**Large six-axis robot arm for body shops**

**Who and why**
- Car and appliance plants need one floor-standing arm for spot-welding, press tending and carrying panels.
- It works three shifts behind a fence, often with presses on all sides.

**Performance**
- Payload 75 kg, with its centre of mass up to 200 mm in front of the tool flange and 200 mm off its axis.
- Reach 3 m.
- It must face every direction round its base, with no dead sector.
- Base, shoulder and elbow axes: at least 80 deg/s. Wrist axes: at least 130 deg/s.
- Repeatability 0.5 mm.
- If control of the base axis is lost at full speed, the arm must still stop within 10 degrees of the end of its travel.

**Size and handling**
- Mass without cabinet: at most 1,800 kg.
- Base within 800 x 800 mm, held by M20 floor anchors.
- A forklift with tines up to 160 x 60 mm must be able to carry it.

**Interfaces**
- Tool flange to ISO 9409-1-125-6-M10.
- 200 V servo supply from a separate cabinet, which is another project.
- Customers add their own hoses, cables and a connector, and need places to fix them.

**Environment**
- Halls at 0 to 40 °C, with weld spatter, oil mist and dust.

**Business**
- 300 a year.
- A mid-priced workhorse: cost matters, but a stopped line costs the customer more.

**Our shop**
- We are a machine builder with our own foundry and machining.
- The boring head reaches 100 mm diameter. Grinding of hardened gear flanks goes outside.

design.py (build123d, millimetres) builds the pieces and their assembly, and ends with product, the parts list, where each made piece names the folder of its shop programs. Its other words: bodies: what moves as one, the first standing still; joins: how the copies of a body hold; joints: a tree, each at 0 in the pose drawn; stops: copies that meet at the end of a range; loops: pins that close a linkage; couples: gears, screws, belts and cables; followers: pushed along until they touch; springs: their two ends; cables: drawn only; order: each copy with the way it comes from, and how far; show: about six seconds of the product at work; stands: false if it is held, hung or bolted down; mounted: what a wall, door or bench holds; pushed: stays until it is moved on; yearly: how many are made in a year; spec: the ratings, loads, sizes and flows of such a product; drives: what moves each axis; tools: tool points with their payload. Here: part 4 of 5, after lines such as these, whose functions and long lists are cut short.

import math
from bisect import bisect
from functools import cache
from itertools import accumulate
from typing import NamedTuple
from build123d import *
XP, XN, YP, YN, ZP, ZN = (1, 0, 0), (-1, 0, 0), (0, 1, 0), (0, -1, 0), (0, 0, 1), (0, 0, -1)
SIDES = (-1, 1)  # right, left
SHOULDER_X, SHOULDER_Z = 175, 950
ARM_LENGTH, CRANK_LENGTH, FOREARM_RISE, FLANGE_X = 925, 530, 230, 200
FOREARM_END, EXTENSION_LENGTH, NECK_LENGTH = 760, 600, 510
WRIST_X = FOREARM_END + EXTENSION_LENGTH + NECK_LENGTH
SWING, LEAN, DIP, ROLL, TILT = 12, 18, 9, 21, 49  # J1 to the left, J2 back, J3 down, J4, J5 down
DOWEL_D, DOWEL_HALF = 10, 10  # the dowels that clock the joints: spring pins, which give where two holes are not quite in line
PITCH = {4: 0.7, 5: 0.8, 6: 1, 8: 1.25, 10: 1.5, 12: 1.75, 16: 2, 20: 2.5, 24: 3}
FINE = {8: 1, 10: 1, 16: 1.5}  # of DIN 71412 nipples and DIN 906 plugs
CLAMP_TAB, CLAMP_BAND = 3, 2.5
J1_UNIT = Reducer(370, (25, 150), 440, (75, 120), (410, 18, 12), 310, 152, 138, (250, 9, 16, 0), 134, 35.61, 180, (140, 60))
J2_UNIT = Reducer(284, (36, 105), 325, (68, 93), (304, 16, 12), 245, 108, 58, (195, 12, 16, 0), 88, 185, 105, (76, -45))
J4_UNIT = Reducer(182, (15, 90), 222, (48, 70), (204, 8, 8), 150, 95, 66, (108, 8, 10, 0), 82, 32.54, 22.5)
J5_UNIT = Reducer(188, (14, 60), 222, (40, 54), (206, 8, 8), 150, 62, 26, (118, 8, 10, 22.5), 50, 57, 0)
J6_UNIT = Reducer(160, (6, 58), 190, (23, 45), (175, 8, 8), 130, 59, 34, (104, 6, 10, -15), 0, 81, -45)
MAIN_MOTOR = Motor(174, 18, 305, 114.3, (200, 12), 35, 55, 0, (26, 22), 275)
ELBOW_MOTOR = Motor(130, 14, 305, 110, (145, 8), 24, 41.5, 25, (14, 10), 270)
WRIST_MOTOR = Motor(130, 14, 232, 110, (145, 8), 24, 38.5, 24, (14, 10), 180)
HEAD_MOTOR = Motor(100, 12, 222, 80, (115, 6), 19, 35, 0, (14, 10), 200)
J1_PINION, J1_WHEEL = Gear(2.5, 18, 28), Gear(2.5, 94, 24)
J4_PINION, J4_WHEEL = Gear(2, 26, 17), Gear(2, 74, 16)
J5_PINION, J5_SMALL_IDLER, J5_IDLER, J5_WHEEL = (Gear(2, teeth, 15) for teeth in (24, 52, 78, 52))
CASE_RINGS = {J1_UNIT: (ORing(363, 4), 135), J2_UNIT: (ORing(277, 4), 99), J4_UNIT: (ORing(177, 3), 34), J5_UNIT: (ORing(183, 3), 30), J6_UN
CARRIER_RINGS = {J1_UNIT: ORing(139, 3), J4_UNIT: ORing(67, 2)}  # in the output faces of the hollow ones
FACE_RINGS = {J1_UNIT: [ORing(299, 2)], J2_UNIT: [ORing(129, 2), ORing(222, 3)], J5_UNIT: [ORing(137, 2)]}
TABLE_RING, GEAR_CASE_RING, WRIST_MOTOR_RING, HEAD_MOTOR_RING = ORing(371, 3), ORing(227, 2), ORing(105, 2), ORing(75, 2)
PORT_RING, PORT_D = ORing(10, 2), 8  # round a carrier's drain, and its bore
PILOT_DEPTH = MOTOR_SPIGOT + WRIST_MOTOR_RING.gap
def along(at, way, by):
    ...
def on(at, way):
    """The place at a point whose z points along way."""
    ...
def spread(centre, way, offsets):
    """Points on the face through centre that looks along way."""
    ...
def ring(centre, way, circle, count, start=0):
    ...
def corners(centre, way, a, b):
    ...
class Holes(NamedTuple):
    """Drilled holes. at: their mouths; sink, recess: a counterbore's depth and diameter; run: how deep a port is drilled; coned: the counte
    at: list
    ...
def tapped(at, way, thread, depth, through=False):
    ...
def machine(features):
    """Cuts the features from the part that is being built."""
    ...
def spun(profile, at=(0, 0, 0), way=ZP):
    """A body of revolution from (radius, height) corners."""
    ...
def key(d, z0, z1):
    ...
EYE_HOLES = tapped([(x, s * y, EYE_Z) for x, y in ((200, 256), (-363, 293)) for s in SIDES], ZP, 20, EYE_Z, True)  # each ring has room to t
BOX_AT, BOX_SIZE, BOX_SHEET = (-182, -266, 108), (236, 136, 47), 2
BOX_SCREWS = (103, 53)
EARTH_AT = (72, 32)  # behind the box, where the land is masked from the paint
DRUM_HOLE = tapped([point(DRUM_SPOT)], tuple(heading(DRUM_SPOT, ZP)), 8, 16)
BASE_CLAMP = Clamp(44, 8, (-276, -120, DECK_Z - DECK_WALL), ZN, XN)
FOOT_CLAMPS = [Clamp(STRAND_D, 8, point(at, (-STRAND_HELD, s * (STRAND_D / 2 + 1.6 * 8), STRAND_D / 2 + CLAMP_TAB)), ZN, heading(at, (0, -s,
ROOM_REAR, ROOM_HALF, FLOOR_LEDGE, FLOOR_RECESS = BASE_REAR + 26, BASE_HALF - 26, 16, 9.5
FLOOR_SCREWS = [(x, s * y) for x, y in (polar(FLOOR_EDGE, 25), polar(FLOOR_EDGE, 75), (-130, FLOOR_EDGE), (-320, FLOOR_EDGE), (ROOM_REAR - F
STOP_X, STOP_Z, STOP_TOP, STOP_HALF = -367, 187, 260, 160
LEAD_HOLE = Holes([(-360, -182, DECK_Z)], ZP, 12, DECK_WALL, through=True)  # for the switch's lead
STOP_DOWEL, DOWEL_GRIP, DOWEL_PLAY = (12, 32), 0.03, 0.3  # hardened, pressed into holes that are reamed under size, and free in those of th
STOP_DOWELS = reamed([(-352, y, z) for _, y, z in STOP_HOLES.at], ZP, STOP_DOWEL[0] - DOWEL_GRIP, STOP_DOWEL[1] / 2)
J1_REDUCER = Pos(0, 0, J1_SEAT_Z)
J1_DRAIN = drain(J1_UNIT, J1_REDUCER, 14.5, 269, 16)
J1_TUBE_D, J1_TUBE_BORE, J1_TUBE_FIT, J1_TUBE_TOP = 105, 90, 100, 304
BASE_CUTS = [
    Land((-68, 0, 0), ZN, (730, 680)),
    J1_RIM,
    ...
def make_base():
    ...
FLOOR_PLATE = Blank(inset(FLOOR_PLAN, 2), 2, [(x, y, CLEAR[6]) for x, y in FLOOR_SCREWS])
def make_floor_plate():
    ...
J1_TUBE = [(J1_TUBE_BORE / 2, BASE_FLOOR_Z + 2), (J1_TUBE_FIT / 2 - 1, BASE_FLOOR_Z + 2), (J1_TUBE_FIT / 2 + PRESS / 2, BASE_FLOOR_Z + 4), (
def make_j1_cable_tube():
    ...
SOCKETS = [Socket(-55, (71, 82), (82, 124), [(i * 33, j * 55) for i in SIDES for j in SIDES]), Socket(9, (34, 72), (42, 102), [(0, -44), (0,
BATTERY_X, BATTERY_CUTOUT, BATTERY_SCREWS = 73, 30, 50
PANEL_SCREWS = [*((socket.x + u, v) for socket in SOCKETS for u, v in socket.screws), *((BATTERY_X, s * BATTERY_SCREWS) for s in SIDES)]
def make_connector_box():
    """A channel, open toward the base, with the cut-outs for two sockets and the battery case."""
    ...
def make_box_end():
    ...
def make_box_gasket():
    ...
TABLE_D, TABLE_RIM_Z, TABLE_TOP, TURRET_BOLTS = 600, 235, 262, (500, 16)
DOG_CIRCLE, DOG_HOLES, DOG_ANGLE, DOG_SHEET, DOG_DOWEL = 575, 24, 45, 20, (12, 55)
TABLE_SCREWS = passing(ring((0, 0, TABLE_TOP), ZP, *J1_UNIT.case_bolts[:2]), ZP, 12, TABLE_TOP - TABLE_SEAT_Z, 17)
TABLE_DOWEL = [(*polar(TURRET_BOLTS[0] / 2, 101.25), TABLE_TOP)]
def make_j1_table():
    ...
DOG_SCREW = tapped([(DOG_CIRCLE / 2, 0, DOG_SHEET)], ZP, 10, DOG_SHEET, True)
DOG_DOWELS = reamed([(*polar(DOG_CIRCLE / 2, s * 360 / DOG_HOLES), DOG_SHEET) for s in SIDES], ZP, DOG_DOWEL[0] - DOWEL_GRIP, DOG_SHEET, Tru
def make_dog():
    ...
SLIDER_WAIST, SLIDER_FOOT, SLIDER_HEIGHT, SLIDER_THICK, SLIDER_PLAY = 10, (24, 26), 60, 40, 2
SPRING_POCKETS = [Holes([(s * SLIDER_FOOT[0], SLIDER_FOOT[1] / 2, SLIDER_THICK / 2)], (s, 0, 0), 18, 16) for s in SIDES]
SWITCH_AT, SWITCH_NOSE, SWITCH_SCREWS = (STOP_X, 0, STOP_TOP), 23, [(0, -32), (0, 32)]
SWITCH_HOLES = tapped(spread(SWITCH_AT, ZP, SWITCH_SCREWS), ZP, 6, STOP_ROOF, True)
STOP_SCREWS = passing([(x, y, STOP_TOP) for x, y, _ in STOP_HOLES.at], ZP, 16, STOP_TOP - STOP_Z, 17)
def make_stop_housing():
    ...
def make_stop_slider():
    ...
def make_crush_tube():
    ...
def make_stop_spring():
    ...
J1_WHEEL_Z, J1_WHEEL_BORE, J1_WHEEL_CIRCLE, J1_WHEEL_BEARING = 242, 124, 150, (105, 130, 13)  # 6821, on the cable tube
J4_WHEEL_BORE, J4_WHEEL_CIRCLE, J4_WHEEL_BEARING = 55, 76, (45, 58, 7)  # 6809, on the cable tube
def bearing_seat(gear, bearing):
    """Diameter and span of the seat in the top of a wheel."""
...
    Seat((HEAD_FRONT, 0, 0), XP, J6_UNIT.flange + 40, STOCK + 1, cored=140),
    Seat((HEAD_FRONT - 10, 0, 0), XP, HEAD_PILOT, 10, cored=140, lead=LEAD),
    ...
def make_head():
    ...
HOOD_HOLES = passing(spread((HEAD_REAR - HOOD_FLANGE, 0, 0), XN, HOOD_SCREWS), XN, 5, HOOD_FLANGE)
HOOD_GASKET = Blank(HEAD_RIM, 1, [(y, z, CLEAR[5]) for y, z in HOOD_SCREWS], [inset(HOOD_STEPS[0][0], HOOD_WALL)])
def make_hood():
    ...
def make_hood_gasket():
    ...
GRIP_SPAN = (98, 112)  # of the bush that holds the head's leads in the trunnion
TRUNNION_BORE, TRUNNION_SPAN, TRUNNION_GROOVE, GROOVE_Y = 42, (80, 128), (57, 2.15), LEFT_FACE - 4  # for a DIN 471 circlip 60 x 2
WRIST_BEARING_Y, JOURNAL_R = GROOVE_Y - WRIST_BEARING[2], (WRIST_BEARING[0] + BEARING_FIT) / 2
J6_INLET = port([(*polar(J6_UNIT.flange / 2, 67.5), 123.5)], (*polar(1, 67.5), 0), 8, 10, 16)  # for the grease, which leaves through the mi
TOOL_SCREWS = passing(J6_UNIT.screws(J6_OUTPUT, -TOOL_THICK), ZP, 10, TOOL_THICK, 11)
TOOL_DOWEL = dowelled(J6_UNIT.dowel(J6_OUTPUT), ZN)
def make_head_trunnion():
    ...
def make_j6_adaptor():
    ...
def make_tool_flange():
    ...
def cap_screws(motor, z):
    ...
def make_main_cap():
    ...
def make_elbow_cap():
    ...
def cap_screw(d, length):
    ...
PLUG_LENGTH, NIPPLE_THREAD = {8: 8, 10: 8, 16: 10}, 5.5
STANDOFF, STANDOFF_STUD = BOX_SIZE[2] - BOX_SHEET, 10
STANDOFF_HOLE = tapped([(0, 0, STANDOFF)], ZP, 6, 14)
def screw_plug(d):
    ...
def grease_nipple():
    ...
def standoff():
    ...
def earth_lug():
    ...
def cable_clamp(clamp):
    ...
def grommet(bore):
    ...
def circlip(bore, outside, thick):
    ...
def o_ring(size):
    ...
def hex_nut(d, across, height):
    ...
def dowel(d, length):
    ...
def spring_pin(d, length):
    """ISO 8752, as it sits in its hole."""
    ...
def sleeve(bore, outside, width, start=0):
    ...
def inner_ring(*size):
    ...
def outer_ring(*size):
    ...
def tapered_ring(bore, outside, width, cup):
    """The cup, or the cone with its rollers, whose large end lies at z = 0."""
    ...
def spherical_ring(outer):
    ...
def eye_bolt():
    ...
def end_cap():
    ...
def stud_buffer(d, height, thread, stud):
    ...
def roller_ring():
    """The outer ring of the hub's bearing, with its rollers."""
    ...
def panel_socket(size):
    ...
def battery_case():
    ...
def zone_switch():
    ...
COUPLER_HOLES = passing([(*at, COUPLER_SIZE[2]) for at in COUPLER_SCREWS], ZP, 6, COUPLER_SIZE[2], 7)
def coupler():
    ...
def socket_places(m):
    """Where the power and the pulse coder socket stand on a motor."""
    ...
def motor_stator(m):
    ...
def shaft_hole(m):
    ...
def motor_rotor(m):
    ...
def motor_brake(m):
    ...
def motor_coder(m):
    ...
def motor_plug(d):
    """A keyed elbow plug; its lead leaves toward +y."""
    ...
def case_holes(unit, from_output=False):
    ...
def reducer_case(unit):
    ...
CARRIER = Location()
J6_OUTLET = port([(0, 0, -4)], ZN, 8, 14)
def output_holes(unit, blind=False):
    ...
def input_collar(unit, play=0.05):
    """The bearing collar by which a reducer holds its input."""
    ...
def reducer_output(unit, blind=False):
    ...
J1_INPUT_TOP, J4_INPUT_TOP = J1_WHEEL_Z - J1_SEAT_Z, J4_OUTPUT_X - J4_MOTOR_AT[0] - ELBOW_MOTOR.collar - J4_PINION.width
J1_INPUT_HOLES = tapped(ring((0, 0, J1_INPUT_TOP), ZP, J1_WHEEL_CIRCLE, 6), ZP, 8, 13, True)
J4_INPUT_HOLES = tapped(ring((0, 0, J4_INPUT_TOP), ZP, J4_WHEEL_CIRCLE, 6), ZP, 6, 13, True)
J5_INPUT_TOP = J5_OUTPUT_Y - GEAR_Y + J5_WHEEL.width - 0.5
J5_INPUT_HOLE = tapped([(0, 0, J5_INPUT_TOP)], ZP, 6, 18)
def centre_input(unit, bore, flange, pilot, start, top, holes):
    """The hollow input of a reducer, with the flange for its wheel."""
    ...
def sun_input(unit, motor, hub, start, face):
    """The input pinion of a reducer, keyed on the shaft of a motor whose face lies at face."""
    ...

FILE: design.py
def j5_input():
    r, collar = WRIST_MOTOR.shaft / 2 - 0.01, J5_OUTPUT_Y - GEAR_Y
    with BuildPart() as shaft:
        add(spun([(0, 14), (J5_UNIT.hollow / 2 - 0.05, 14), *input_collar(J5_UNIT), (J5_UNIT.hollow / 2 - 0.05, collar - 1), (16, collar - 1), (16, collar), (r, collar), (r, J5_INPUT_TOP), (0, J5_INPUT_TOP)]))
        add(key(WRIST_MOTOR.shaft, collar + 1, J5_INPUT_TOP - 1))
        machine([J5_INPUT_HOLE])
    return shaft.part


# ================================================================ frames of the links, as they stand
BASE = Rot(0, 0, -SWING)
TURRET = Location()
ARM = Pos(shoulder(0)) * Rot(0, -LEAN, 0)
CRANK = Pos(shoulder(0)) * Rot(0, DIP, 0)
ELBOW = Pos((ARM * Pos(0, 0, ARM_LENGTH)).position) * Rot(0, DIP, 0)
LINK = Pos((CRANK * Pos(LINK_AT)).position) * Rot(0, -LEAN, 0)
FOREARM = ELBOW * Pos(barrel(0)) * Rot(ROLL, 0, 0)
EXTENSION = FOREARM * Pos(FOREARM_END, 0, 0)
WRIST = FOREARM * Pos(WRIST_X, 0, 0)
HEAD = WRIST * Rot(0, TILT, 0)
BALANCERS = [Pos(ELBOW.position) * Pos(0, s * BALANCER_Y, 0) * Rot(0, math.degrees(math.atan2(PIN_GAP.X, PIN_GAP.Y)), 0) for s in SIDES]
BOX = BASE * on(BOX_AT, YN)
SLIDER = BASE * on((STOP_X - SLIDER_THICK / 2, 0, STOP_Z), XP)
SLIDER_ENDS = [SLIDER * on(pocket.at[0], pocket.way) for pocket in SPRING_POCKETS]
STOP_SPRINGS = [end * Pos(0, 0, -pocket.depth) for end, pocket in zip(SLIDER_ENDS, SPRING_POCKETS)]
FLOOR = BASE * Pos(0, 0, FLOOR_RECESS - FLOOR_PLATE.thickness)
EYE_BOLTS = [BASE * seat * Rot(0, 0, 90 * (seat.position.X < 0)) for seat in EYE_HOLES.seats()]  # the rear rings stand across, clear of the anchors
DOG = Rot(0, 0, DOG_ANGLE) * Pos(0, 0, TABLE_RIM_Z - DOG_SHEET)
DOG_SEAT, DOG_WASHER = DOG * Pos(DOG_SCREW.at[0]) * Pos(0, 0, TABLE_TOP - TABLE_RIM_Z), JOINT_WASHER
SHOULDERS = [on(shoulder(0), (0, s, 0)) * Rot(0, 0, 90 + 90 * s) for s in SIDES]  # z outward, y up
J1_INPUT = Rot(0, 0, J1_MOTOR_ANGLE) * J1_REDUCER
J1_WHEEL_AT = J1_INPUT * Pos(0, 0, J1_INPUT_TOP)
J1_MOTOR = Pos(J1_MOTOR_AT)
J1_SHAFT = J1_MOTOR * Rot(0, 0, J1_MOTOR_ANGLE + 180 / J1_PINION.teeth)
J1_PINION_AT = J1_SHAFT * Pos(0, 0, -MAIN_MOTOR.shaft_length - PINION_FLOOR)
PINION_END, PINION_WASHER = J1_PINION_AT * on((0, 0, 0), ZN), (8.7, 14, 1)
MAIN_MOTORS = [J1_MOTOR, *(side * Pos(0, 0, MOTOR_Y) for side in SHOULDERS)]
J4_REDUCER = on(barrel(J4_OUTPUT_X), XN)
J4_INPUT = ELBOW * J4_REDUCER * Rot(0, 0, 90)
J4_WHEEL_AT = J4_INPUT * Pos(0, 0, J4_INPUT_TOP)
J4_MOTOR = ELBOW * on(J4_MOTOR_AT, XN) * Rot(0, 0, 90)
J4_SHAFT = J4_MOTOR * Rot(0, 0, 180 / J4_PINION.teeth)
J5_MOTOR = WRIST * on(J5_MOTOR_AT, YP) * Rot(0, 0, -90)
J5_SHAFT = WRIST * on(J5_MOTOR_AT, YP)
J5_GEARS = [WRIST * on((x, GEAR_Y, 0), YN) * Rot(0, 0, k % 2 * 180 / gear.teeth) for k, (x, gear) in enumerate(zip(J5_CENTRES, J5_TRAIN))]
J5_INPUT = WRIST * J5_REDUCER * Rot(0, 0, 180 / J5_WHEEL.teeth)
IDLERS = J5_GEARS[1:3]
J6_REDUCER = HEAD * on((J6_OUTPUT_X, 0, 0), XN)
J6_MOTOR = HEAD * on((J6_MOTOR_X, 0, 0), XN)
TOOL = HEAD * on((J6_OUTPUT_X, 0, 0), XP)
OVAL_COVER, LEFT_COVER, HOOD = WRIST * Pos(0, -GASKET_GAP, 0), WRIST * Pos(0, GASKET_GAP, 0), HEAD * Pos(-GASKET_GAP, 0, 0)
COUPLER = WRIST * on(COUPLER_AT, YP)
FRONT_BEARING_AT, REAR_BEARING_AT = FOREARM * on((FOREARM_BEARING_X, 0, 0), XN), FOREARM * on((NOSE_BEARING_X, 0, 0), XP)
TUBE_JOINTS = [EXTENSION, EXTENSION * Pos(EXTENSION_LENGTH, 0, 0)]
BUFFERS = [*(on(*sloped(*seat)) for seat in BUFFER_SEATS), ARM * CRANK_BUFFER, ARM * STRETCH_BUFFER]
WRIST_BUFFERS = [WRIST * at for at in J5_BUFFERS]
STUB_AT, HUB_AT = ARM * on((0, 0, 0), YP), CRANK * on((0, 0, 0), YP)
HANDED = [BALANCERS[0], BALANCERS[1] * Rot(0, 0, 180)]  # y toward the arm
J4_TUBE_AT = ELBOW * on(barrel(J4_MOTOR_AT[0]), XN)
ELBOW_PINS = [ARM * on((0, s * ELBOW_SEAT_Y, ARM_LENGTH), (0, s, 0)) for s in SIDES]
HORN_PINS = [on((SHOULDER_X, s * HORN_OUT, HORN_Z), (0, s, 0)) for s in SIDES]
LINK_PINS, LINK_SLEEVES = ([frame * on(along(LINK_AT, YP, s * FORK_OUT), (0, s, 0)) for frame in (CRANK, ELBOW)] for s in SIDES)
LINK_BEARINGS = [LINK * on((0, s * LINK_HALF, z), (0, -s, 0)) for z in (0, ARM_LENGTH) for s in SIDES]
ELBOW_BEARINGS = [ELBOW * on((0, s * ELBOW_HALF, 0), (0, -s, 0)) for s in SIDES]
EYES = [frame * on((0, 0, z), (0, s, 0)) for z in (0, -PIN_GAP.length) for frame, s in zip(BALANCERS, SIDES)]
EYE_ENDS = [eye * Pos(0, 0, EYE_BEARING[2] / 2) for eye in EYES]
BRACKETS = [side * Pos(0, 0, LUG_Y) for side in SHOULDERS]
SHELVES = [Pos(SHOULDER_X, s * (LUG_Y + POCKET_BRACKET.thickness), SHOULDER_Z + SHELF_Z) * Rot(0, 0, 90 - 90 * s) for s in SIDES]
SIDE_PLATES = [on((PLATE_AT[0], s * PLATE_Y, PLATE_AT[1]), (0, s, 0)) for s in SIDES]
OPTION = SIDE_PLATES[1] * Rot(0, 0, 180)
OPTION_COVER_AT = OPTION * Pos(*OPTION_AT, OPTION_PLATE.thickness)
FOREARM_PLATES = [FOREARM * on((x, FOREARM_PAD_Y, 0), YP) for x in FOREARM_PLATES_X]
SPRING_PLACES = [frame * Pos(0, 0, SPRING_SEAT_Z + k * (SPRING_LENGTH + GUIDE_THICK)) for frame in BALANCERS for k in (0, 1)]
GEAR_ENDS = [J4_SHAFT * on((0, 0, -ELBOW_MOTOR.collar - J4_PINION.width), ZN), *(J5_GEARS[k] * Pos(0, 0, J5_TRAIN[k].width) for k in (0, 3)), *(at * Pos(0, 0, IDLER_TOP) for at in IDLERS)]
ALL_MOTORS = [*((MAIN_MOTOR, at) for at in MAIN_MOTORS), (ELBOW_MOTOR, J4_MOTOR), (WRIST_MOTOR, J5_MOTOR), (HEAD_MOTOR, J6_MOTOR)]
PLUGS = [frame * on(at, YN) * Rot(0, 0, 0 if frame is J1_MOTOR else 180) for m, frame in ALL_MOTORS for at in socket_places(m)]
EARTH, EARTH_WASHER = BOX * Pos(*EARTH_AT, 0), (6.4, 11, 0.7)
CLAMPS = {  # by size: the clamp, its link's frame and name
    44: [(BASE_CLAMP, BASE, "base")],
    32: [(RIGHT_CLAMP, TURRET, "turret")],
    26: [(SHOULDER_CLAMP, TURRET, "turret"), (HUB_CLAMP, ARM, "lower arm"), (ELBOW_CLAMP, ELBOW, "elbow"), *((clamp, BASE, "base") for clamp in FOOT_CLAMPS)],
    22: [(LEFT_CLAMP, TURRET, "turret"), (FOREARM_CLAMP, FOREARM, "forearm")],
    16: [(WRIST_CLAMP, WRIST, "forearm")],
}
J1_TUBE_ENDS = [BASE * on((0, 0, z), way) for z, way in ((J1_TUBE[0][1], ZN), (J1_TUBE_TOP, ZP))]
J4_TUBE_ENDS = [J4_TUBE_AT * on((0, 0, z), way) for z, way in ((-J4_TUBE_LENGTH, ZN), (J4_TUBE_HEAD, ZP))]
TRUNNION_ENDS = [HEAD * on((0, y, 0), way) for y, way in zip(TRUNNION_SPAN, (YN, YP))]


def under(holes, *frames):
    """The places of the screws in these holes, on each of the frames."""
    return [frame * seat for frame in frames for seat in holes.seats()]


def heads(points, way, *frames):
    return [frame * on(p, way) for frame in frames for p in points]


def motor_screws(m, *frames):
    return heads(ring((0, 0, m.flange), ZP, m.bolts[0], 4, 45), ZP, *frames)


def clamp_screws(*sizes):
    return [frame * clamp.place * Pos(0, 0, CLAMP_TAB) for size in sizes for clamp, frame, _ in CLAMPS[size]]


def dowels(cuts, frame):
    """The places of the dowels that are pressed into a piece."""
    holes = [f for f in cuts if isinstance(f, Holes) and (f.kind, f.d, f.depth) == ("ream", DOWEL_D, DOWEL_HALF)]
    return [seat * Pos(0, 0, -DOWEL_HALF) for f in holes for seat in under(f, frame)]


DOWELLED = {
    "Base": (BASE_CUTS, BASE), "Lower arm": (ARM_CUTS, ARM), "Crank": (CRANK_CUTS, CRANK), "Forearm": (FOREARM_CUTS, FOREARM),
    "Extension": (EXTENSION_CUTS, EXTENSION), "Wrist body": (WRIST_CUTS, WRIST), "Head": (HEAD_CUTS, HEAD), "Tool flange": ([TOOL_DOWEL], TOOL),
}
DOWEL_HOSTS, DOWELS = zip(*((name, at) for name, piece in DOWELLED.items() for at in dowels(*piece)))
DRAINED = [(J1_UNIT, BASE * J1_REDUCER), (J2_UNIT, ARM * J2_OUTPUT), (J2_UNIT, CRANK * J3_OUTPUT)]
NIPPLES = [
    *under(J1_INLET, TURRET), *under(FLANGE_PORTS, *SHOULDERS)[::2], *under(J4_INLET, ELBOW), *under(ELBOW_PORTS, ELBOW),
    *(place for f in LINK_PORTS for place in under(f, LINK)), *under(CAN_END_PORT, *HANDED),
]
GREASE_PLUGS = [
    *under(FLANGE_PORTS, *SHOULDERS)[1::2], *under(J4_OUTLET, ELBOW), *under(J6_INLET, HEAD * on((0, 0, 0), XP)), *under(J6_OUTLET, J6_REDUCER),
    *under(FLOOR_TOOLING, WRIST), *under(PRONG_TOOLING, WRIST), *(place for f in GEAR_CASE_PORTS for place in under(f, ELBOW)),
]
LARGE_PLUGS = [*under(OIL_HOLES, OVAL_COVER), *under(NECK_PLUG, WRIST), *under(J2_DRAIN[1], ARM), *under(J3_DRAIN[1], CRANK)]
DRAIN_PLUGS = [*under(J1_DRAIN[1], BASE), *(seat * Pos(0, 0, -8) for seat in under(FOREARM_TOOLING, FOREARM))]
JOINT_WASHERS = heads(spread((-JOINT_GRIP, 0, 0), XN, JOINT_BOLTS), XN, *TUBE_JOINTS)
# All are of class 12.9, and go in with threadlocker, but for the earth screw. The reducers' output screws bear on the hard carriers; where their tapped holes are open, the threadlocker seals the thread
SCREWS = {  # thread, length, places
    "J1 output screw": (16, 160, under(output_holes(J1_UNIT), BASE * J1_REDUCER)),
    "Pinion screw": (8, 70, [PINION_END * Pos(0, 0, PINION_WASHER[2])]),
    "Crank screw": (16, 120, under(output_holes(J2_UNIT), CRANK * J3_OUTPUT)),
    "J4 output screw": (10, 110, under(output_holes(J4_UNIT), FOREARM * J4_OUTPUT)),
    "J5 output screw": (10, 65, under(output_holes(J5_UNIT), HEAD * J5_REDUCER)),
    "Earth screw": (6, 12, [EARTH * Pos(0, 0, EARTH_WASHER[2] + 1)]),
    "Stop screw": (16, 80, under(STOP_SCREWS, BASE)),
    "Stub screw": (10, 70, under(STUB_SCREWS, STUB_AT)),
    "Floor screw": (6, 12, heads([(*at, 0) for at in FLOOR_SCREWS], ZN, FLOOR)),
    "Drum screw": (8, 12, under(DRUM_HOLE, BASE)),
    "Option screw": (4, 12, heads([(s * OPTION_SCREWS, 0, OPTION_COVER.thickness) for s in SIDES], ZP, OPTION_COVER_AT)),
    "Bar screw": (6, 10, under(BAR_HOLES, FOREARM)),
    "Coupler screw": (6, 25, under(COUPLER_HOLES, COUPLER)),
    "Small clamp screw": (6, 12, clamp_screws(16)),
    "Clamp screw": (8, 16, clamp_screws(44, 26)),
    "Large clamp screw": (10, 20, clamp_screws(32, 22)),
    "Box screw": (6, 12, heads(corners((0, 0, BOX_SIZE[2]), ZP, *BOX_SCREWS), ZP, BOX)),
    "Socket screw": (4, 8, heads([(*p, BOX_SIZE[2] - BOX_SHEET) for p in PANEL_SCREWS], ZN, BOX)),
    "Switch screw": (6, 16, heads([along(p, ZP, 8) for p in SWITCH_HOLES.at], ZP, BASE)),
    "J1 wheel screw": (8, 35, under(J1_WHEEL_SCREWS, J1_WHEEL_AT)),
    "Table screw": (12, 70, under(TABLE_SCREWS, TURRET)),
    "Dog screw": (10, 45, [DOG_SEAT * Pos(0, 0, DOG_WASHER[2])]),
    "Turret screw": (12, 50, under(TURRET_SCREWS, TURRET)),
    "Horn screw": (10, 40, [on((SHOULDER_X, s * HORN_IN, HORN_Z), (0, -s, 0)) for s in SIDES]),
    "Main motor screw": (12, 35, motor_screws(MAIN_MOTOR, *MAIN_MOTORS)),
    "Cap screw": (4, 12, [*heads(cap_screws(MAIN_MOTOR, MAIN_MOTOR.length + 4), ZP, *MAIN_MOTORS), *heads(cap_screws(ELBOW_MOTOR, ELBOW_MOTOR.length + 4), ZP, J4_MOTOR)]),
    "Flange screw": (12, 65, under(FLANGE_SCREWS, *SHOULDERS)),
    "Plate screw": (6, 12, [*heads(corners((0, 0, SIDE_PLATE.thickness), ZP, *PLATE_SCREWS), ZP, *SIDE_PLATES), *heads([along(p, YN, NECK_PLATE.thickness) for p in NECK_PLATE_HOLES.at], YN, WRIST), *heads(corners((0, 0, FOREARM_PLATE.thickness), ZP, *FOREARM_PLATE_SCREWS), ZP, *FOREARM_PLATES)]),
    "Pocket screw": (12, 35, heads([(*p, POCKET_BRACKET.thickness) for p in LUGS], ZP, *BRACKETS)),
    "Arm screw": (16, 65, under(ARM_SCREWS, ARM)),
    "Weight screw": (20, 80, [place for s in SIDES for place in under(weight_cuts(s)[2], CRANK)]),
    "Link pin screw": (8, 20, under(LINK_PIN_SCREWS, *LINK_PINS)),
    "Sleeve screw": (12, 40, [at * Pos(0, 0, LINK_CAP - SLEEVE_SINK) for at in LINK_SLEEVES]),
    "Elbow pin screw": (10, 25, under(ELBOW_PIN_SCREWS, *ELBOW_PINS)),
    "Eye screw": (10, 25, [end * Pos(0, 0, 5) for end in EYE_ENDS]),
    "Tail screw": (8, 20, heads(spread((0, -ELBOW_SIDE - TAIL_SHEET, 0), YN, TAIL_SCREWS), YN, ELBOW)),
    "J4 case screw": (8, 40, under(case_holes(J4_UNIT), ELBOW * J4_REDUCER)),
    "J4 wheel screw": (6, 20, under(J4_WHEEL_SCREWS, J4_WHEEL_AT)),
    "Gear case screw": (8, 30, under(GEAR_CASE_SCREWS, ELBOW)),
    "Wrist motor screw": (8, 25, motor_screws(ELBOW_MOTOR, J4_MOTOR, J5_MOTOR)),
    "Gear screw": (6, 16, [end * Pos(0, 0, 3) for end in GEAR_ENDS[:3]]),
    "Idler screw": (6, 45, [end * Pos(0, 0, 3) for end in GEAR_ENDS[3:]]),
    "Joint screw": (10, 45, [at * Pos(0, 0, JOINT_WASHER[2]) for at in JOINT_WASHERS]),
    "J5 case screw": (8, 30, under(case_holes(J5_UNIT), WRIST * J5_REDUCER)),  # tightened to 35 N m
    "Oval cover screw": (6, 30, under(OVAL_COVER_SCREWS, OVAL_COVER)),
    "Left cover screw": (8, 30, under(LEFT_COVER_SCREWS, LEFT_COVER)),
    "Head motor screw": (6, 25, motor_screws(HEAD_MOTOR, J6_MOTOR)),
    "J6 case screw": (8, 55, under(case_holes(J6_UNIT, True), J6_REDUCER)),
    "Hood screw": (5, 16, under(HOOD_HOLES, HOOD)),
    "Tool flange screw": (10, 25, under(TOOL_SCREWS, TOOL)),
}


def screws(name):
    d, length, places = SCREWS[name]
    return copies(cap_screw(d, length), places)

def wheel_ring(ring_of, gear, size, wheel):
    """A ring of the bearing in the top of a wheel."""
    return wheel * Pos(0, 0, bearing_seat(gear, size)[1]) * ring_of(*size)


def squeezed(frame, gasket):
    """The place of a flat gasket on the face at frame."""
    return frame * Pos(0, 0, (GASKET_GAP - gasket.thickness) / 2)


def clamps(size):
    return copies(cable_clamp(CLAMPS[size][0][0]), [frame * clamp.place for clamp, frame, _ in CLAMPS[size]])


def case_rings(unit, *frames):
    size, z = CASE_RINGS[unit]
    return copies(o_ring(size), [frame * Pos(0, 0, z) for frame in frames])


def face_rings(size, *floors):
    """O-rings that lie on these floors."""
    return copies(o_ring(size), [floor * Pos(0, 0, size.gap / 2) for floor in floors])


def copies(piece, places):
    return [place * piece for place in places]


if __name__ == "__main__":
    assembly = Compound(children=[
        BASE * make_base(),  # Base-1
        BASE * make_j1_cable_tube(),  # J1 cable tube-1
        FLOOR * make_floor_plate(),  # Floor plate-1
        *copies(eye_bolt(), EYE_BOLTS),  # Eye bolt
        *copies(standoff(), heads(corners((0, 0, 0), ZP, *BOX_SCREWS), ZP, BOX)),  # Box standoff
        EARTH * sleeve(*EARTH_WASHER),  # Earth washer-1
        EARTH * Pos(0, 0, EARTH_WASHER[2]) * earth_lug(),  # Earth lug-1
        BOX * make_box_gasket(),  # Box gasket-1
        BOX * make_connector_box(),  # Connector box-1
        *copies(make_box_end(), [BOX * on((s * (BOX_SIZE[0] - BOX_SHEET) / 2 - BOX_SHEET / 2, 0, 0), XP) for s in SIDES]),  # Box end
        BOX * Pos(SOCKETS[0].x, 0, BOX_SIZE[2]) * panel_socket(SOCKETS[0]),  # Power socket-1
        BOX * Pos(SOCKETS[1].x, 0, BOX_SIZE[2]) * panel_socket(SOCKETS[1]),  # Signal socket-1
        BOX * Pos(BATTERY_X, 0, BOX_SIZE[2]) * battery_case(),  # Battery case-1
        BASE * Pos(SWITCH_AT) * zone_switch(),  # Zone switch-1
        BASE * make_stop_housing(),  # Stop housing-1
        SLIDER * make_stop_slider(),  # Stop slider-1
        *copies(make_crush_tube(), SLIDER_ENDS),  # Crush tube
        *copies(make_stop_spring(), STOP_SPRINGS),  # Stop spring
        *copies(dowel(*STOP_DOWEL), [seat * Pos(0, 0, -STOP_DOWELS.depth) for seat in under(STOP_DOWELS, BASE)]),  # Stop dowel
        *copies(spring_pin(DOWEL_D, 2 * DOWEL_HALF), DOWELS),  # Dowel
        BASE * J1_REDUCER * reducer_output(J1_UNIT),  # J1 reducer carrier-1
        J1_REDUCER * reducer_case(J1_UNIT),  # J1 reducer case-1
        J1_INPUT * centre_input(J1_UNIT, 112, 170, J1_WHEEL_BORE, 90, J1_INPUT_TOP, J1_INPUT_HOLES),  # J1 reducer input-1
        J1_WHEEL_AT * make_j1_wheel(),  # J1 wheel-1
        wheel_ring(outer_ring, J1_WHEEL, J1_WHEEL_BEARING, J1_WHEEL_AT),  # J1 wheel bearing outer-1
        wheel_ring(inner_ring, J1_WHEEL, J1_WHEEL_BEARING, J1_WHEEL_AT),  # J1 wheel bearing inner-1
        J1_PINION_AT * make_j1_pinion(),  # J1 pinion-1
        TURRET * make_j1_table(),  # J1 table-1
        DOG * make_dog(),  # Dog-1
        *copies(dowel(*DOG_DOWEL), [seat * Pos(0, 0, -DOG_SHEET) for seat in under(DOG_DOWELS, DOG)]),  # Dog dowel
        DOG_SEAT * sleeve(*DOG_WASHER),  # Dog washer-1
        Pos(TABLE_DOWEL[0]) * Pos(0, 0, -20) * spring_pin(10, 40),  # Table dowel-1
        TURRET * make_turret(),  # Turret-1
        Pos(0, 0, GEAR_ROOF) * sleeve(J1_TUBE_D, J1_TUBE_D + 20, 12),  # J1 tube seal-1
        *copies(sleeve(HUB_D, HUB_D + 18, 10), [at * Pos(0, 0, -17) for at in MAIN_MOTORS]),  # Motor seal
        *copies(stud_buffer(*BUFFER), BUFFERS),  # Buffer
        SIDE_PLATES[0] * make_side_plate(),  # Side plate-1
        OPTION * make_option_plate(),  # Option plate-1
        OPTION_COVER_AT * make_option_cover(),  # Option cover-1
        *copies(motor_stator(MAIN_MOTOR), MAIN_MOTORS),  # Main motor
        *copies(motor_rotor(MAIN_MOTOR), [J1_SHAFT, *MAIN_MOTORS[1:]]),  # Main rotor
        *copies(motor_brake(MAIN_MOTOR), MAIN_MOTORS),  # Main brake
        *copies(motor_coder(MAIN_MOTOR), MAIN_MOTORS),  # Main coder
        *copies(make_main_cap(), [at * Pos(0, 0, MAIN_MOTOR.length) for at in MAIN_MOTORS]),  # Main cap
        *copies(motor_plug(MAIN_MOTOR.sockets[0]), PLUGS[:6:2]),  # Main plug
        *copies(motor_plug(MAIN_MOTOR.sockets[1]), PLUGS[1:6:2]),  # Main coder plug
        *copies(make_motor_flange(), SHOULDERS),  # Motor flange
        *copies(reducer_case(J2_UNIT), [side * Pos(0, 0, REDUCER_Y) for side in SHOULDERS]),  # Shoulder reducer case
        *copies(sun_input(J2_UNIT, MAIN_MOTOR, HUB_D, 26, MOTOR_Y - REDUCER_Y), [side * Pos(0, 0, REDUCER_Y) for side in SHOULDERS]),  # Shoulder reducer input
        ARM * J2_OUTPUT * reducer_output(J2_UNIT, True),  # J2 reducer carrier-1
        CRANK * J3_OUTPUT * reducer_output(J2_UNIT),  # J3 reducer carrier-1
        *copies(make_pocket_bracket(), BRACKETS),  # Pocket bracket
        *copies(make_pocket_shelf(), SHELVES),  # Pocket shelf
        *copies(make_pocket_gusset(), [shelf * on((s * GUSSET_X - POCKET_GUSSET.thickness / 2, 0, 0), XP) for shelf in SHELVES for s in SIDES]),  # Pocket gusset
        *copies(make_fork_pocket(), [Pos(0, s * POCKET_Y, SHOULDER_Z + SHELF_Z + POCKET_SHELF.thickness + POCKET_SECTION[1] / 2) for s in SIDES]),  # Fork pocket
        *copies(make_horn_pin(), HORN_PINS),  # Horn pin
        ARM * make_lower_arm(),  # Lower arm-1
        HUB_AT * Pos(0, 0, HUB_BEARING_Y) * roller_ring(),  # Hub bearing outer-1
        STUB_AT * sleeve(HUB_BEARING[0], HUB_TRACK, HUB_BEARING[2], HUB_BEARING_Y),  # Hub bearing inner-1
        HUB_AT * sleeve(*HUB_SEAL, CRANK_NOSE_Y),  # Hub seal-1
        STUB_AT * make_crank_stub(),  # Crank stub-1
        STUB_AT * Pos(0, 0, STUB_CLIP_Y) * circlip(STUB_GROOVE[0], 94.4, 2.5),  # Stub circlip-1
        CRANK * make_crank(),  # Crank-1
        CRANK * make_right_weight(),  # Right weight-1
        CRANK * make_left_weight(),  # Left weight-1
        LINK * make_link(),  # Link-1
        *copies(tapered_ring(*LINK_BEARING, True), LINK_BEARINGS),  # Link bearing cup
        *copies(tapered_ring(*LINK_BEARING, False), LINK_BEARINGS),  # Link bearing cone
        *copies(make_link_pin(), LINK_PINS),  # Link pin
        *copies(make_link_sleeve(), LINK_SLEEVES),  # Link sleeve
        *copies(sleeve(*LINK_SHIM), [at * Pos(0, 0, LINK_TIP_Y - FORK_OUT) for at in LINK_SLEEVES]),  # Link shim
        *copies(make_elbow_shim(), [at * Pos(0, 0, -ELBOW_SHIM.thickness) for at in ELBOW_PINS]),  # Elbow shim
        *copies(make_elbow_pin(), ELBOW_PINS),  # Elbow pin
        *copies(tapered_ring(*ELBOW_BEARING, True), ELBOW_BEARINGS),  # Elbow bearing cup
        *copies(tapered_ring(*ELBOW_BEARING, False), ELBOW_BEARINGS),  # Elbow bearing cone
        *copies(end_cap(), [ELBOW * on((0, s * END_CAP_Y, 0), (0, s, 0)) for s in SIDES]),  # End cap
        *copies(make_balancer_can(), BALANCERS),  # Balancer can
        *copies(make_can_lid(), BALANCERS),  # Can lid
        *copies(make_can_end(), HANDED),  # Can end
        *copies(make_rod_bush(), HANDED),  # Rod bush
        *copies(make_can_eye(), [frame * on((0, CAN_EYE.thickness / 2, 0), YN) for frame in HANDED]),  # Can eye
        *copies(make_rod_eye(), [frame * on((0, ROD_EYE.thickness / 2, -PIN_GAP.length), YN) for frame in HANDED]),  # Rod eye
        *copies(make_balancer_rod(), [frame * Pos(0, 0, ROD_START) for frame in BALANCERS]),  # Balancer rod
        *copies(make_spring_plate(), [frame * Pos(0, 0, PISTON_Z) for frame in BALANCERS]),  # Spring plate
        *copies(circlip(*GUIDE_BAND), [frame * Pos(0, 0, PISTON_Z + (PISTON_THICK - GUIDE_BAND[2]) / 2) for frame in BALANCERS]),  # Guide band
        *copies(hex_nut(ROD_D, 36, 21.5), [frame * Pos(0, 0, PISTON_Z + PISTON_THICK) for frame in BALANCERS]),  # Rod nut
        *copies(hex_nut(ROD_D, 36, 12), [frame * Pos(0, 0, ROD_START + ROD_EYE_DEPTH) for frame in BALANCERS]),  # Rod lock nut
        *copies(make_spring_guide(), [frame * Pos(0, 0, SPRING_SEAT_Z + SPRING_LENGTH) for frame in BALANCERS]),  # Spring guide
        *copies(make_outer_spring(), SPRING_PLACES),  # Outer spring
        *copies(make_inner_spring(), [at * Pos(0, 0, HUB_STEP) for at in SPRING_PLACES]),  # Inner spring
        *copies(spherical_ring(True), EYES),  # Eye bearing outer
        *copies(spherical_ring(False), EYES),  # Eye bearing inner
        *copies(make_pin_washer(), EYE_ENDS),  # Pin washer
        ELBOW * make_elbow_housing(),  # Elbow housing-1
        ELBOW * make_tail_bracket(),  # Tail bracket-1
        ELBOW * J4_REDUCER * reducer_case(J4_UNIT),  # J4 reducer case-1
        FOREARM * J4_OUTPUT * reducer_output(J4_UNIT),  # J4 reducer carrier-1
        J4_INPUT * centre_input(J4_UNIT, 48, 90, J4_WHEEL_BORE, 50, J4_INPUT_TOP, J4_INPUT_HOLES),  # J4 reducer input-1
        J4_WHEEL_AT * make_j4_wheel(),  # J4 wheel-1
        wheel_ring(outer_ring, J4_WHEEL, J4_WHEEL_BEARING, J4_WHEEL_AT),  # J4 wheel bearing outer-1
        wheel_ring(inner_ring, J4_WHEEL, J4_WHEEL_BEARING, J4_WHEEL_AT),  # J4 wheel bearing inner-1
        J4_SHAFT * on((0, 0, -ELBOW_MOTOR.collar), ZN) * make_j4_pinion(),  # J4 pinion-1
        ELBOW * make_j4_gear_case(),  # J4 gear case-1
        J4_TUBE_AT * make_j4_cable_tube(),  # J4 cable tube-1
        J4_MOTOR * motor_stator(ELBOW_MOTOR),  # J4 motor-1
        J4_SHAFT * motor_rotor(ELBOW_MOTOR),  # J4 rotor-1
        J4_MOTOR * motor_brake(ELBOW_MOTOR),  # J4 brake-1
        J4_MOTOR * motor_coder(ELBOW_MOTOR),  # J4 coder-1
        J4_MOTOR * Pos(0, 0, ELBOW_MOTOR.length) * make_elbow_cap(),  # Elbow cap-1
        *copies(motor_plug(ELBOW_MOTOR.sockets[0]), PLUGS[6::2]),  # Wrist plug
        *copies(motor_plug(ELBOW_MOTOR.sockets[1]), PLUGS[7::2]),  # Wrist coder plug
        FRONT_BEARING_AT * tapered_ring(*FOREARM_BEARING, True),  # Forearm bearing cup-1
        FRONT_BEARING_AT * tapered_ring(*FOREARM_BEARING, False),  # Forearm bearing cone-1
        REAR_BEARING_AT * tapered_ring(*NOSE_BEARING, True),  # Nose bearing cup-1
        REAR_BEARING_AT * tapered_ring(*NOSE_BEARING, False),  # Nose bearing cone-1
        REAR_BEARING_AT * Pos(0, 0, -FOREARM_SHIM[2]) * sleeve(FOREARM_SHIM[0] + 0.2, *FOREARM_SHIM[1:]),  # Forearm shim-1
        FOREARM * on((BARREL_FRONT, 0, 0), XN) * sleeve(*FOREARM_SEAL),  # Forearm seal-1
        FOREARM * on((FOREARM_BEARING_X, 0, 0), XP) * make_seal_ring(),  # Seal ring-1
        FOREARM * on((J4_OUTPUT_X + 1, 0, 0), XP) * sleeve(J4_TUBE_D, 62, 8),  # J4 tube seal-1
        FOREARM * make_forearm(),  # Forearm-1
        *copies(make_forearm_plate(), FOREARM_PLATES),  # Forearm plate
        EXTENSION * make_extension(),  # Extension-1
        WRIST * make_wrist_body(),  # Wrist body-1
        squeezed(WRIST * on((0, -GEAR_FACE, 0), YN), OVAL_GASKET) * make_oval_gasket(),  # Oval gasket-1
        *copies(spring_pin(*OVAL_DOWEL), heads(spread((0, OVAL_DOWEL[1] / 2 - GEAR_FACE, 0), YN, OVAL_DOWELS), YN, WRIST)),  # Cover dowel
        *copies(stud_buffer(*J5_BUFFER), WRIST_BUFFERS),  # J5 buffer
        OVAL_COVER * make_oval_cover(),  # Oval cover-1
        squeezed(WRIST * on((0, LEFT_FACE, 0), YP), LEFT_GASKET) * make_left_gasket(),  # Left gasket-1
        LEFT_COVER * make_left_cover(),  # Left cover-1
        COUPLER * coupler(),  # Head coupler-1
        WRIST * on((NECK_PLATE_X, -NECK_HALF, 0), YN) * make_neck_plate(),  # Neck plate-1
        *copies(screw_plug(10), LARGE_PLUGS),  # Oil plug
        J5_MOTOR * motor_stator(WRIST_MOTOR),  # J5 motor-1
        J5_SHAFT * motor_rotor(WRIST_MOTOR),  # J5 rotor-1
        J5_MOTOR * motor_brake(WRIST_MOTOR),  # J5 brake-1
        J5_MOTOR * motor_coder(WRIST_MOTOR),  # J5 coder-1
        J5_GEARS[0] * make_j5_pinion(),  # J5 pinion-1
        J5_GEARS[1] * make_j5_small_idler(),  # J5 small idler-1
        J5_GEARS[2] * make_j5_idler(),  # J5 idler-1
        J5_GEARS[3] * make_j5_wheel(),  # J5 wheel-1
        *copies(make_idler_pin(), [WRIST * on((x, -GEAR_FACE, 0), YN) for x in IDLERS_X]),  # Idler pin
        *copies(circlip(36.5, IDLER_GROOVE[0], 1.75), [at * Pos(0, 0, IDLER_TOP) for at in IDLERS]),  # Idler circlip
        *copies(inner_ring(*IDLER_BEARING), [at * Pos(0, 0, IDLER_LIP) for at in IDLERS]),  # Idler bearing inner
        *copies(outer_ring(*IDLER_BEARING), [at * Pos(0, 0, IDLER_LIP) for at in IDLERS]),  # Idler bearing outer
        *copies(make_gear_washer(), GEAR_ENDS),  # Gear washer
        WRIST * J5_REDUCER * reducer_case(J5_UNIT),  # J5 reducer case-1
        HEAD * J5_REDUCER * reducer_output(J5_UNIT),  # J5 reducer carrier-1
        J5_INPUT * j5_input(),  # J5 reducer input-1
        WRIST * on((0, WRIST_BEARING_Y, 0), YP) * outer_ring(*WRIST_BEARING),  # Wrist bearing outer-1
        WRIST * on((0, WRIST_BEARING_Y, 0), YP) * inner_ring(*WRIST_BEARING),  # Wrist bearing inner-1
        HEAD * on((0, GROOVE_Y, 0), YP) * circlip(TRUNNION_GROOVE[0], 68.6, 2),  # Wrist circlip-1
        HEAD * make_head(),  # Head-1
        squeezed(HOOD * on((HEAD_REAR, 0, 0), XP), HOOD_GASKET) * make_hood_gasket(),  # Hood gasket-1
        HOOD * make_hood(),  # Hood-1
        HEAD * on((0, 0, 0), YP) * make_head_trunnion(),  # Head trunnion-1
        HEAD * on((0, GRIP_SPAN[0], 0), YP) * sleeve(17, TRUNNION_BORE + 1.2, GRIP_SPAN[1] - GRIP_SPAN[0]),  # Cable grip-1
        HEAD * on((0, 0, 0), XP) * make_j6_adaptor(),  # J6 adaptor-1
        J6_MOTOR * motor_stator(HEAD_MOTOR),  # J6 motor-1
        J6_MOTOR * motor_rotor(HEAD_MOTOR),  # J6 rotor-1
        J6_MOTOR * motor_brake(HEAD_MOTOR),  # J6 brake-1
        J6_MOTOR * motor_coder(HEAD_MOTOR),  # J6 coder-1
        J6_REDUCER * reducer_case(J6_UNIT),  # J6 reducer case-1
        J6_REDUCER * reducer_output(J6_UNIT, True),  # J6 reducer carrier-1
        J6_REDUCER * sun_input(J6_UNIT, HEAD_MOTOR, 32, 16, J6_OUTPUT_X - J6_MOTOR_X),  # J6 reducer input-1
        TOOL * make_tool_flange(),  # Tool flange-1
        *case_rings(J1_UNIT, J1_REDUCER),  # J1 O-ring
        *case_rings(J2_UNIT, *(side * Pos(0, 0, REDUCER_Y) for side in SHOULDERS)),  # Shoulder O-ring
        *case_rings(J4_UNIT, ELBOW * J4_REDUCER),  # J4 O-ring
        *case_rings(J5_UNIT, WRIST * J5_REDUCER),  # J5 O-ring
        *case_rings(J6_UNIT, J6_REDUCER),  # J6 O-ring
        *face_rings(CARRIER_RINGS[J1_UNIT], J1_REDUCER),  # J1 carrier O-ring
        *face_rings(CARRIER_RINGS[J4_UNIT], ELBOW * J4_REDUCER),  # J4 carrier O-ring
        *face_rings(FACE_RINGS[J1_UNIT][0], J1_REDUCER),  # J1 rim O-ring
        *face_rings(FACE_RINGS[J2_UNIT][0], CRANK * J3_OUTPUT),  # J3 carrier O-ring
        *face_rings(FACE_RINGS[J2_UNIT][1], CRANK * J3_OUTPUT),  # J3 rim O-ring
        *face_rings(FACE_RINGS[J5_UNIT][0], HEAD * J5_REDUCER),  # J5 rim O-ring
        *face_rings(TABLE_RING, on((0, 0, TABLE_TOP), ZN)),  # Table O-ring
        *face_rings(GEAR_CASE_RING, ELBOW * on(barrel(BARREL_REAR), XP)),  # Gear case O-ring
        *face_rings(WRIST_MOTOR_RING, J4_MOTOR * Pos(0, 0, -PILOT_DEPTH), J5_MOTOR * Pos(0, 0, -PILOT_DEPTH)),  # Wrist motor O-ring
        *face_rings(HEAD_MOTOR_RING, J6_MOTOR * Pos(0, 0, -PILOT_DEPTH)),  # Head motor O-ring
        *face_rings(PORT_RING, *(frame * Pos(unit.outlet(CARRIER)[0]) for unit, frame in DRAINED)),  # Port O-ring
        PINION_END * sleeve(*PINION_WASHER),  # Pinion washer-1
        *copies(sleeve(*JOINT_WASHER), JOINT_WASHERS),  # Joint washer

        *copies(grease_nipple(), NIPPLES),  # Grease nipple
        *copies(screw_plug(8), GREASE_PLUGS),  # Grease plug
        *copies(screw_plug(16), DRAIN_PLUGS),  # Drain plug
        *copies(grommet(LEAD_HOLE.d), under(LEAD_HOLE, BASE)),  # Lead grommet
        *copies(grommet(J1_TUBE_BORE), J1_TUBE_ENDS),  # J1 grommet
        *copies(grommet(J4_TUBE_BORE), J4_TUBE_ENDS),  # J4 grommet
        *copies(grommet(TRUNNION_BORE), TRUNNION_ENDS),  # J5 grommet
        *clamps(44),  # Cable clamp 44
        *clamps(32),  # Cable clamp 32
        *clamps(26),  # Cable clamp 26
        *clamps(22),  # Cable clamp 22
        *clamps(16),  # Cable clamp 16
        *screws("Small clamp screw"),  # Small clamp screw
        *screws("Clamp screw"),  # Clamp screw
        *screws("Large clamp screw"),  # Large clamp screw
        *screws("Earth screw"),  # Earth screw
        *screws("Horn screw"),  # Horn screw
        *screws("Sleeve screw"),  # Sleeve screw
        *screws("Idler screw"),  # Idler screw
        *screws("Box screw"),  # Box screw
        *screws("Socket screw"),  # Socket screw
        *screws("Switch screw"),  # Switch screw
        *screws("Stop screw"),  # Stop screw
        *screws("Stub screw"),  # Stub screw
        *screws("Floor screw"),  # Floor screw
        *screws("Drum screw"),  # Drum screw
        *screws("Option screw"),  # Option screw
        *screws("Bar screw"),  # Bar screw
        *screws("Coupler screw"),  # Coupler screw
        *screws("J1 output screw"),  # J1 output screw
        *screws("J1 wheel screw"),  # J1 wheel screw
        *screws("Table screw"),  # Table screw
        *screws("Dog screw"),  # Dog screw
        *screws("Turret screw"),  # Turret screw
        *screws("Pinion screw"),  # Pinion screw
        *screws("Main motor screw"),  # Main motor screw
        *screws("Cap screw"),  # Cap screw
        *screws("Flange screw"),  # Flange screw
        *screws("Plate screw"),  # Plate screw
        *screws("Pocket screw"),  # Pocket screw
        *screws("Arm screw"),  # Arm screw
        *screws("Crank screw"),  # Crank screw
        *screws("Weight screw"),  # Weight screw
        *screws("Link pin screw"),  # Link pin screw
        *screws("Elbow pin screw"),  # Elbow pin screw
        *screws("Eye screw"),  # Eye screw
        *screws("Tail screw"),  # Tail screw
        *screws("J4 case screw"),  # J4 case screw
        *screws("J4 output screw"),  # J4 output screw
        *screws("J4 wheel screw"),  # J4 wheel screw
        *screws("Gear case screw"),  # Gear case screw
        *screws("Wrist motor screw"),  # Wrist motor screw
        *screws("Gear screw"),  # Gear screw
        *screws("Joint screw"),  # Joint screw
        *screws("J5 case screw"),  # J5 case screw
        *screws("J5 output screw"),  # J5 output screw
        *screws("Oval cover screw"),  # Oval cover screw
        *screws("Left cover screw"),  # Left cover screw
        *screws("Head motor screw"),  # Head motor screw
        *screws("J6 case screw"),  # J6 case screw
        *screws("Hood screw"),  # Hood screw
        *screws("Tool flange screw"),  # Tool flange screw
    ])


# ================================================================ product
YELLOW, BLACK, RED, STEEL = "#f2cb05 paint", "black paint", "#c8202f plastic", "steel"
GREY_IRON, DUCTILE, ALUMINIUM, MILD, C45, GEAR_STEEL = "cast iron", "ductile iron", "aluminium A356", "mild steel S235", "steel C45", "case-hardening steel 16MnCr5"  # the A356 castings are solution-treated and aged to T6 after pouring
S355, CHROME_MOLY = "structural steel S355", "alloy steel 42CrMo4"


def each(name, first=0, last=0):
    """Names of copies: so many, from first to last, or all of a screw."""
    first, last = (first, last) if last else (1, first or len(SCREWS[name][2]))
    return [f"{name}-{n}" for n in range(first, last + 1)]


def one(*names, n=1):
    return [f"{name}-{n}" for name in names]


def thread(male, d, start, end, pitch=None):
    return {"male": male, "d": d, "pitch": pitch or PITCH[d], "from": list(start), "to": list(end)}


def threads(*features):
    return [thread(False, f.d, p, along(p, f.way, -f.depth), f.pitch) for f in features for p in f.at]


def made(material, finish, *names):
    return {name: {"folder": name.lower().replace(" ", "_"), "material": material, "finish": finish} for name in names}


def bought(name, kg, finish=STEEL, material="steel", threads=None):
    return {"bought": name, "grams": round(1000 * kg, 1), "finish": finish, "material": material, **({"threads": threads} if threads else {})}


def servo(prefix, name, m, kg):
    """The four parts of a motor of kg in all."""
    cap = threads(tapped(cap_screws(m, m.length), ZP, 4, 10)) if m.length > 300 else None
    return {
        f"{prefix} motor": bought(name, 0.66 * kg, BLACK, threads=cap),
        f"{prefix} rotor": bought(name, 0.27 * kg - 0.3, threads=threads(shaft_hole(m))),
        f"{prefix} brake": bought(name, 0.07 * kg),
        f"{prefix} coder": bought(name, 0.3, "black plastic", "plastic"),
    }


def bearing(prefix, name, kg, rings=("outer", "inner")):
    return {f"{prefix} {part}": bought(name, share * kg) for part, share in zip(rings, (0.55, 0.45))}


def reducer_name(unit, rated, having="with main bearings and output seal"):
    return f"{'hollow ' * (unit in CARRIER_RINGS)}cycloidal reducer, flange {unit.flange}, {rated} N m, {unit.ratio}:1, {having}"


def ringed(size):
    return {"bought": "ORING {}x{}".format(*size)}


def fine_stud(d, length):
    return [thread(True, d, (0, 0, 0), (0, 0, -length), FINE[d])]


J1_REDUCER_NAME, J2_REDUCER_NAME, J4_REDUCER_NAME = reducer_name(J1_UNIT, 3136), reducer_name(J2_UNIT, 3136), reducer_name(J4_UNIT, 490, "component set without main bearings")
J5_REDUCER_NAME, J6_REDUCER_NAME = reducer_name(J5_UNIT, 784, "with main bearings, output seal and an input shaft on two bearings"), reducer_name(J6_UNIT, 412)
# The motors are totally enclosed and have no fan. Those of J5 and J6 lie in the sealed wrist, and give their losses through their flanges to its castings
SERVO_NAME = "AC servo motor 200 V {} kW, {} N m, up to 3000 rpm, with shaft seal, 90 V brake of {} N m and absolute encoder"
PAINTED_OVER = ("Turret screw", "Dog screw", "Flange screw", "Gear case screw", "Joint screw")
PIECES = {
    **made(GREY_IRON, BLACK, "Base"),
    **made(GREY_IRON, YELLOW, "Right weight", "Left weight", "Motor flange"),
    **made(DUCTILE, YELLOW, "J1 table", "Turret", "Lower arm", "Crank", "Link"),
    **made(DUCTILE, BLACK, "Head", "Stop housing"),
    **made(ALUMINIUM, YELLOW, "Elbow housing", "J4 gear case", "Forearm", "Extension", "Wrist body", "Oval cover", "Left cover"),
    **made(ALUMINIUM, BLACK, "Hood"),
    **made(MILD, YELLOW, "Side plate", "Option plate", "Forearm plate", "Neck plate", "Balancer can", "Can lid", "Can end", "Can eye", "Rod eye"),
    **made(MILD, BLACK, "Connector box", "Box end", "Floor plate", "Option cover", "Crush tube"),
    **made(S355, BLACK, "Pocket bracket", "Pocket shelf", "Pocket gusset", "Fork pocket", "Stop slider"),
    **made(S355, YELLOW, "Tail bracket"),
    **made(CHROME_MOLY, YELLOW, "Dog"),
    **made(CHROME_MOLY, "blackened steel", "Link pin"),
    **made("stainless steel 304", STEEL, "Elbow shim"),
    **made("rubber NBR", "black rubber", "Oval gasket", "Left gasket", "Hood gasket", "Box gasket"),
    **made(C45, STEEL, "J1 cable tube", "J4 cable tube", "Seal ring"),
    **made(C45, "blackened steel", "Link sleeve", "Elbow pin", "Horn pin", "Crank stub", "Idler pin", "Head trunnion", "J6 adaptor", "Tool flange", "Spring plate", "Pin washer", "Gear washer", "Balancer rod"),
    **made(GEAR_STEEL, STEEL, "J1 wheel", "J1 pinion", "J4 wheel", "J4 pinion", "J5 pinion", "J5 small idler", "J5 idler", "J5 wheel"),
    **made("spring steel", "blackened steel", "Outer spring", "Inner spring", "Stop spring"),
    **made("phosphor bronze", "bronze", "Rod bush"),
    **made("acetal (POM)", "white plastic", "Spring guide"),
    **made("PA6-GF30", RED, "Main cap", "Elbow cap"),
    **servo("Main", SERVO_NAME.format(4.4, 22, 35), MAIN_MOTOR, 35),
    **servo("J4", SERVO_NAME.format(1.8, 6, 12), ELBOW_MOTOR, 15),
    **servo("J5", SERVO_NAME.format(1.6, 5, 12), WRIST_MOTOR, 11),
    **servo("J6", SERVO_NAME.format(1, 3.2, 8), HEAD_MOTOR, 6.5),
    "J1 reducer case": bought(J1_REDUCER_NAME, 36, threads=threads(case_holes(J1_UNIT))),
    "J1 reducer carrier": bought(J1_REDUCER_NAME, 40),
    "J1 reducer input": bought(J1_REDUCER_NAME, 3.5, threads=threads(J1_INPUT_HOLES)),
    "Shoulder reducer case": bought(J2_REDUCER_NAME, 13),
    "Shoulder reducer input": bought(J2_REDUCER_NAME, 1.8),
    "J2 reducer carrier": bought(J2_REDUCER_NAME, 30, threads=threads(output_holes(J2_UNIT, True))),
    "J3 reducer carrier": bought(J2_REDUCER_NAME, 30),
    "J4 reducer case": bought(J4_REDUCER_NAME, 6),
    "J4 reducer carrier": bought(J4_REDUCER_NAME, 8),
    "J4 reducer input": bought(J4_REDUCER_NAME, 1.8, threads=threads(J4_INPUT_HOLES)),
    "J5 reducer case": bought(J5_REDUCER_NAME, 4.5),
    "J5 reducer carrier": bought(J5_REDUCER_NAME, 7.5),
    "J5 reducer input": bought(J5_REDUCER_NAME, 0.3, threads=threads(J5_INPUT_HOLE)),
    "J6 reducer case": bought(J6_REDUCER_NAME, 3.6, BLACK),
    "J6 reducer carrier": bought(J6_REDUCER_NAME, 5.4, BLACK, threads=threads(output_holes(J6_UNIT, True), J6_OUTLET)),
    "J6 reducer input": bought(J6_REDUCER_NAME, 0.4),
    "Hub bearing outer": bought(f"cylindrical roller bearing RNU 1018 (outer ring with rollers), {HUB_TRACK} x {HUB_BEARING[1]} x {HUB_BEARING[2]}", 1),
    "Hub bearing inner": bought(f"inner ring for NU 1018 C2, {HUB_BEARING[0]} x {HUB_TRACK} x {HUB_BEARING[2]}", 0.36),
    **bearing("Link bearing", "tapered roller bearing 32008, 40 x 68 x 19, with Nilos ring", 0.27, ("cup", "cone")),
    **bearing("Elbow bearing", "tapered roller bearing 32012, 60 x 95 x 23, with Nilos ring", 0.6, ("cup", "cone")),
    **bearing("Eye bearing", "spherical plain bearing GE30-2RS, 30 x 47 x 22", 0.16),
    **bearing("Forearm bearing", "tapered roller bearing 32934, 170 x 230 x 38", 4.5, ("cup", "cone")),
    **bearing("Nose bearing", "tapered roller bearing 32926, 130 x 180 x 32", 2.4, ("cup", "cone")),
    **bearing("J1 wheel bearing", "ball bearing 6821, 105 x 130 x 13", 0.33),
    **bearing("J4 wheel bearing", "ball bearing 6809, 45 x 58 x 7", 0.04),
    **bearing("Wrist bearing", "sealed ball bearing 6012-2RS, 60 x 95 x 18", 0.42),
    **bearing("Idler bearing", "double-row ball bearing 3905, 25 x 42 x 13", 0.065),
    "J1 tube seal": bought("shaft seal 105 x 125 x 12", 0.08, "black rubber", "rubber NBR"),
    "Motor seal": bought("shaft seal 54 x 72 x 10", 0.03, "black rubber", "rubber NBR"),
    "J4 tube seal": bought("shaft seal 45 x 62 x 8", 0.02, "black rubber", "rubber NBR"),
    "Forearm seal": bought("shaft seal {} x {} x {}".format(*FOREARM_SEAL), 0.22, "black rubber", "rubber NBR"),
    "Hub seal": bought("shaft seal {} x {} x {}".format(*HUB_SEAL), 0.12, "black rubber", "rubber NBR"),
    "End cap": bought(f"rubber-coated end cap {ELBOW_SHOULDER} x {END_CAP_WIDTH}", 0.06, "black rubber", "rubber NBR"),
    "Cable grip": bought(f"split rubber bush for two leads, in a bore of {TRUNNION_BORE}", 0.02, "black rubber", "rubber NBR"),
    "Guide band": bought("PTFE-bronze guide tape 9.7 x 2.5", 0.035, "brown plastic", "PTFE"),
    **{f"{name} O-ring": ringed(size) for name, (size, _) in zip(("J1", "Shoulder", "J4", "J5", "J6"), CASE_RINGS.values())},
    **{f"{name} carrier O-ring": ringed(size) for name, size in zip(("J1", "J4"), CARRIER_RINGS.values())},
    **{f"{name} O-ring": ringed(size) for name, size in zip(("J1 rim", "J3 carrier", "J3 rim", "J5 rim"), (size for sizes in FACE_RINGS.values() for size in sizes))},
    **{f"{name} O-ring": ringed(size) for name, size in (("Table", TABLE_RING), ("Gear case", GEAR_CASE_RING), ("Wrist motor", WRIST_MOTOR_RING), ("Head motor", HEAD_MOTOR_RING), ("Port", PORT_RING))},
    "Pinion washer": bought("bonded sealing washer {} x {} x {}".format(*PINION_WASHER), 0.001),
    "Earth washer": bought("toothed washer DIN 6798 A 6.4, tinned", 0.0003),
    "Joint washer": {"bought": "ISO7089 M10"},  # of 300 HV
    "Dog washer": {"bought": "ISO7089 M10", "finish": YELLOW},
    **{f"{name} grommet": bought(f"grommet for a bore of {bore}", bore / 6000, "black rubber", "rubber NBR") for name, bore in (("J1", J1_TUBE_BORE), ("J4", J4_TUBE_BORE), ("J5", TRUNNION_BORE), ("Lead", LEAD_HOLE.d))},
    **{f"Cable clamp {size}": bought(f"rubber-lined cable clamp DIN 3016, {size} mm", size / 1000) for size in CLAMPS},
    "Link shim": bought("shim DIN 988 {} x {} x {}".format(*LINK_SHIM), 0.005),
    "Forearm shim": bought("shim DIN 988 {} x {} x {}".format(*FOREARM_SHIM), 0.027),
    "Idler circlip": {**bought("circlip DIN 472 42 x 1.75", 0.006, "blackened steel", "spring steel"), "flexible": True},
    "Wrist circlip": {**bought("circlip DIN 471 60 x 2", 0.013, "blackened steel", "spring steel"), "flexible": True},
    "Stub circlip": {**bought("snap ring of flat wire, circlip SW 90 x 2.5", 0.019, "blackened steel", "spring steel"), "flexible": True},
    "Box standoff": bought(f"hexagon standoff M6 x {STANDOFF}, male and female", 0.03, threads=[thread(True, 6, (0, 0, 0), (0, 0, -STANDOFF_STUD)), *threads(STANDOFF_HOLE)]),
    "Earth lug": bought("ring terminal M6 for 6 mm2", 0.004, material="copper"),
    "Grease nipple": bought("grease nipple DIN 71412 A M8 x 1", 0.005, threads=fine_stud(8, NIPPLE_THREAD)),
    **{
        name: bought(f"{kind} buffer {d} x {height} with M{size} stud", kg, "black rubber", material, [thread(True, size, (0, 0, 0), (0, 0, -stud))])
        for name, (d, height, size, stud), kind, material, kg in (("Buffer", BUFFER, "rubber", "rubber NR", 0.07), ("J5 buffer", J5_BUFFER, "polyurethane", "rubber PU", 0.01))
    },
    "Eye bolt": bought("eye bolt DIN 580 M20", 0.45, BLACK, threads=[thread(True, 20, (0, 0, 0), (0, 0, -30))]),
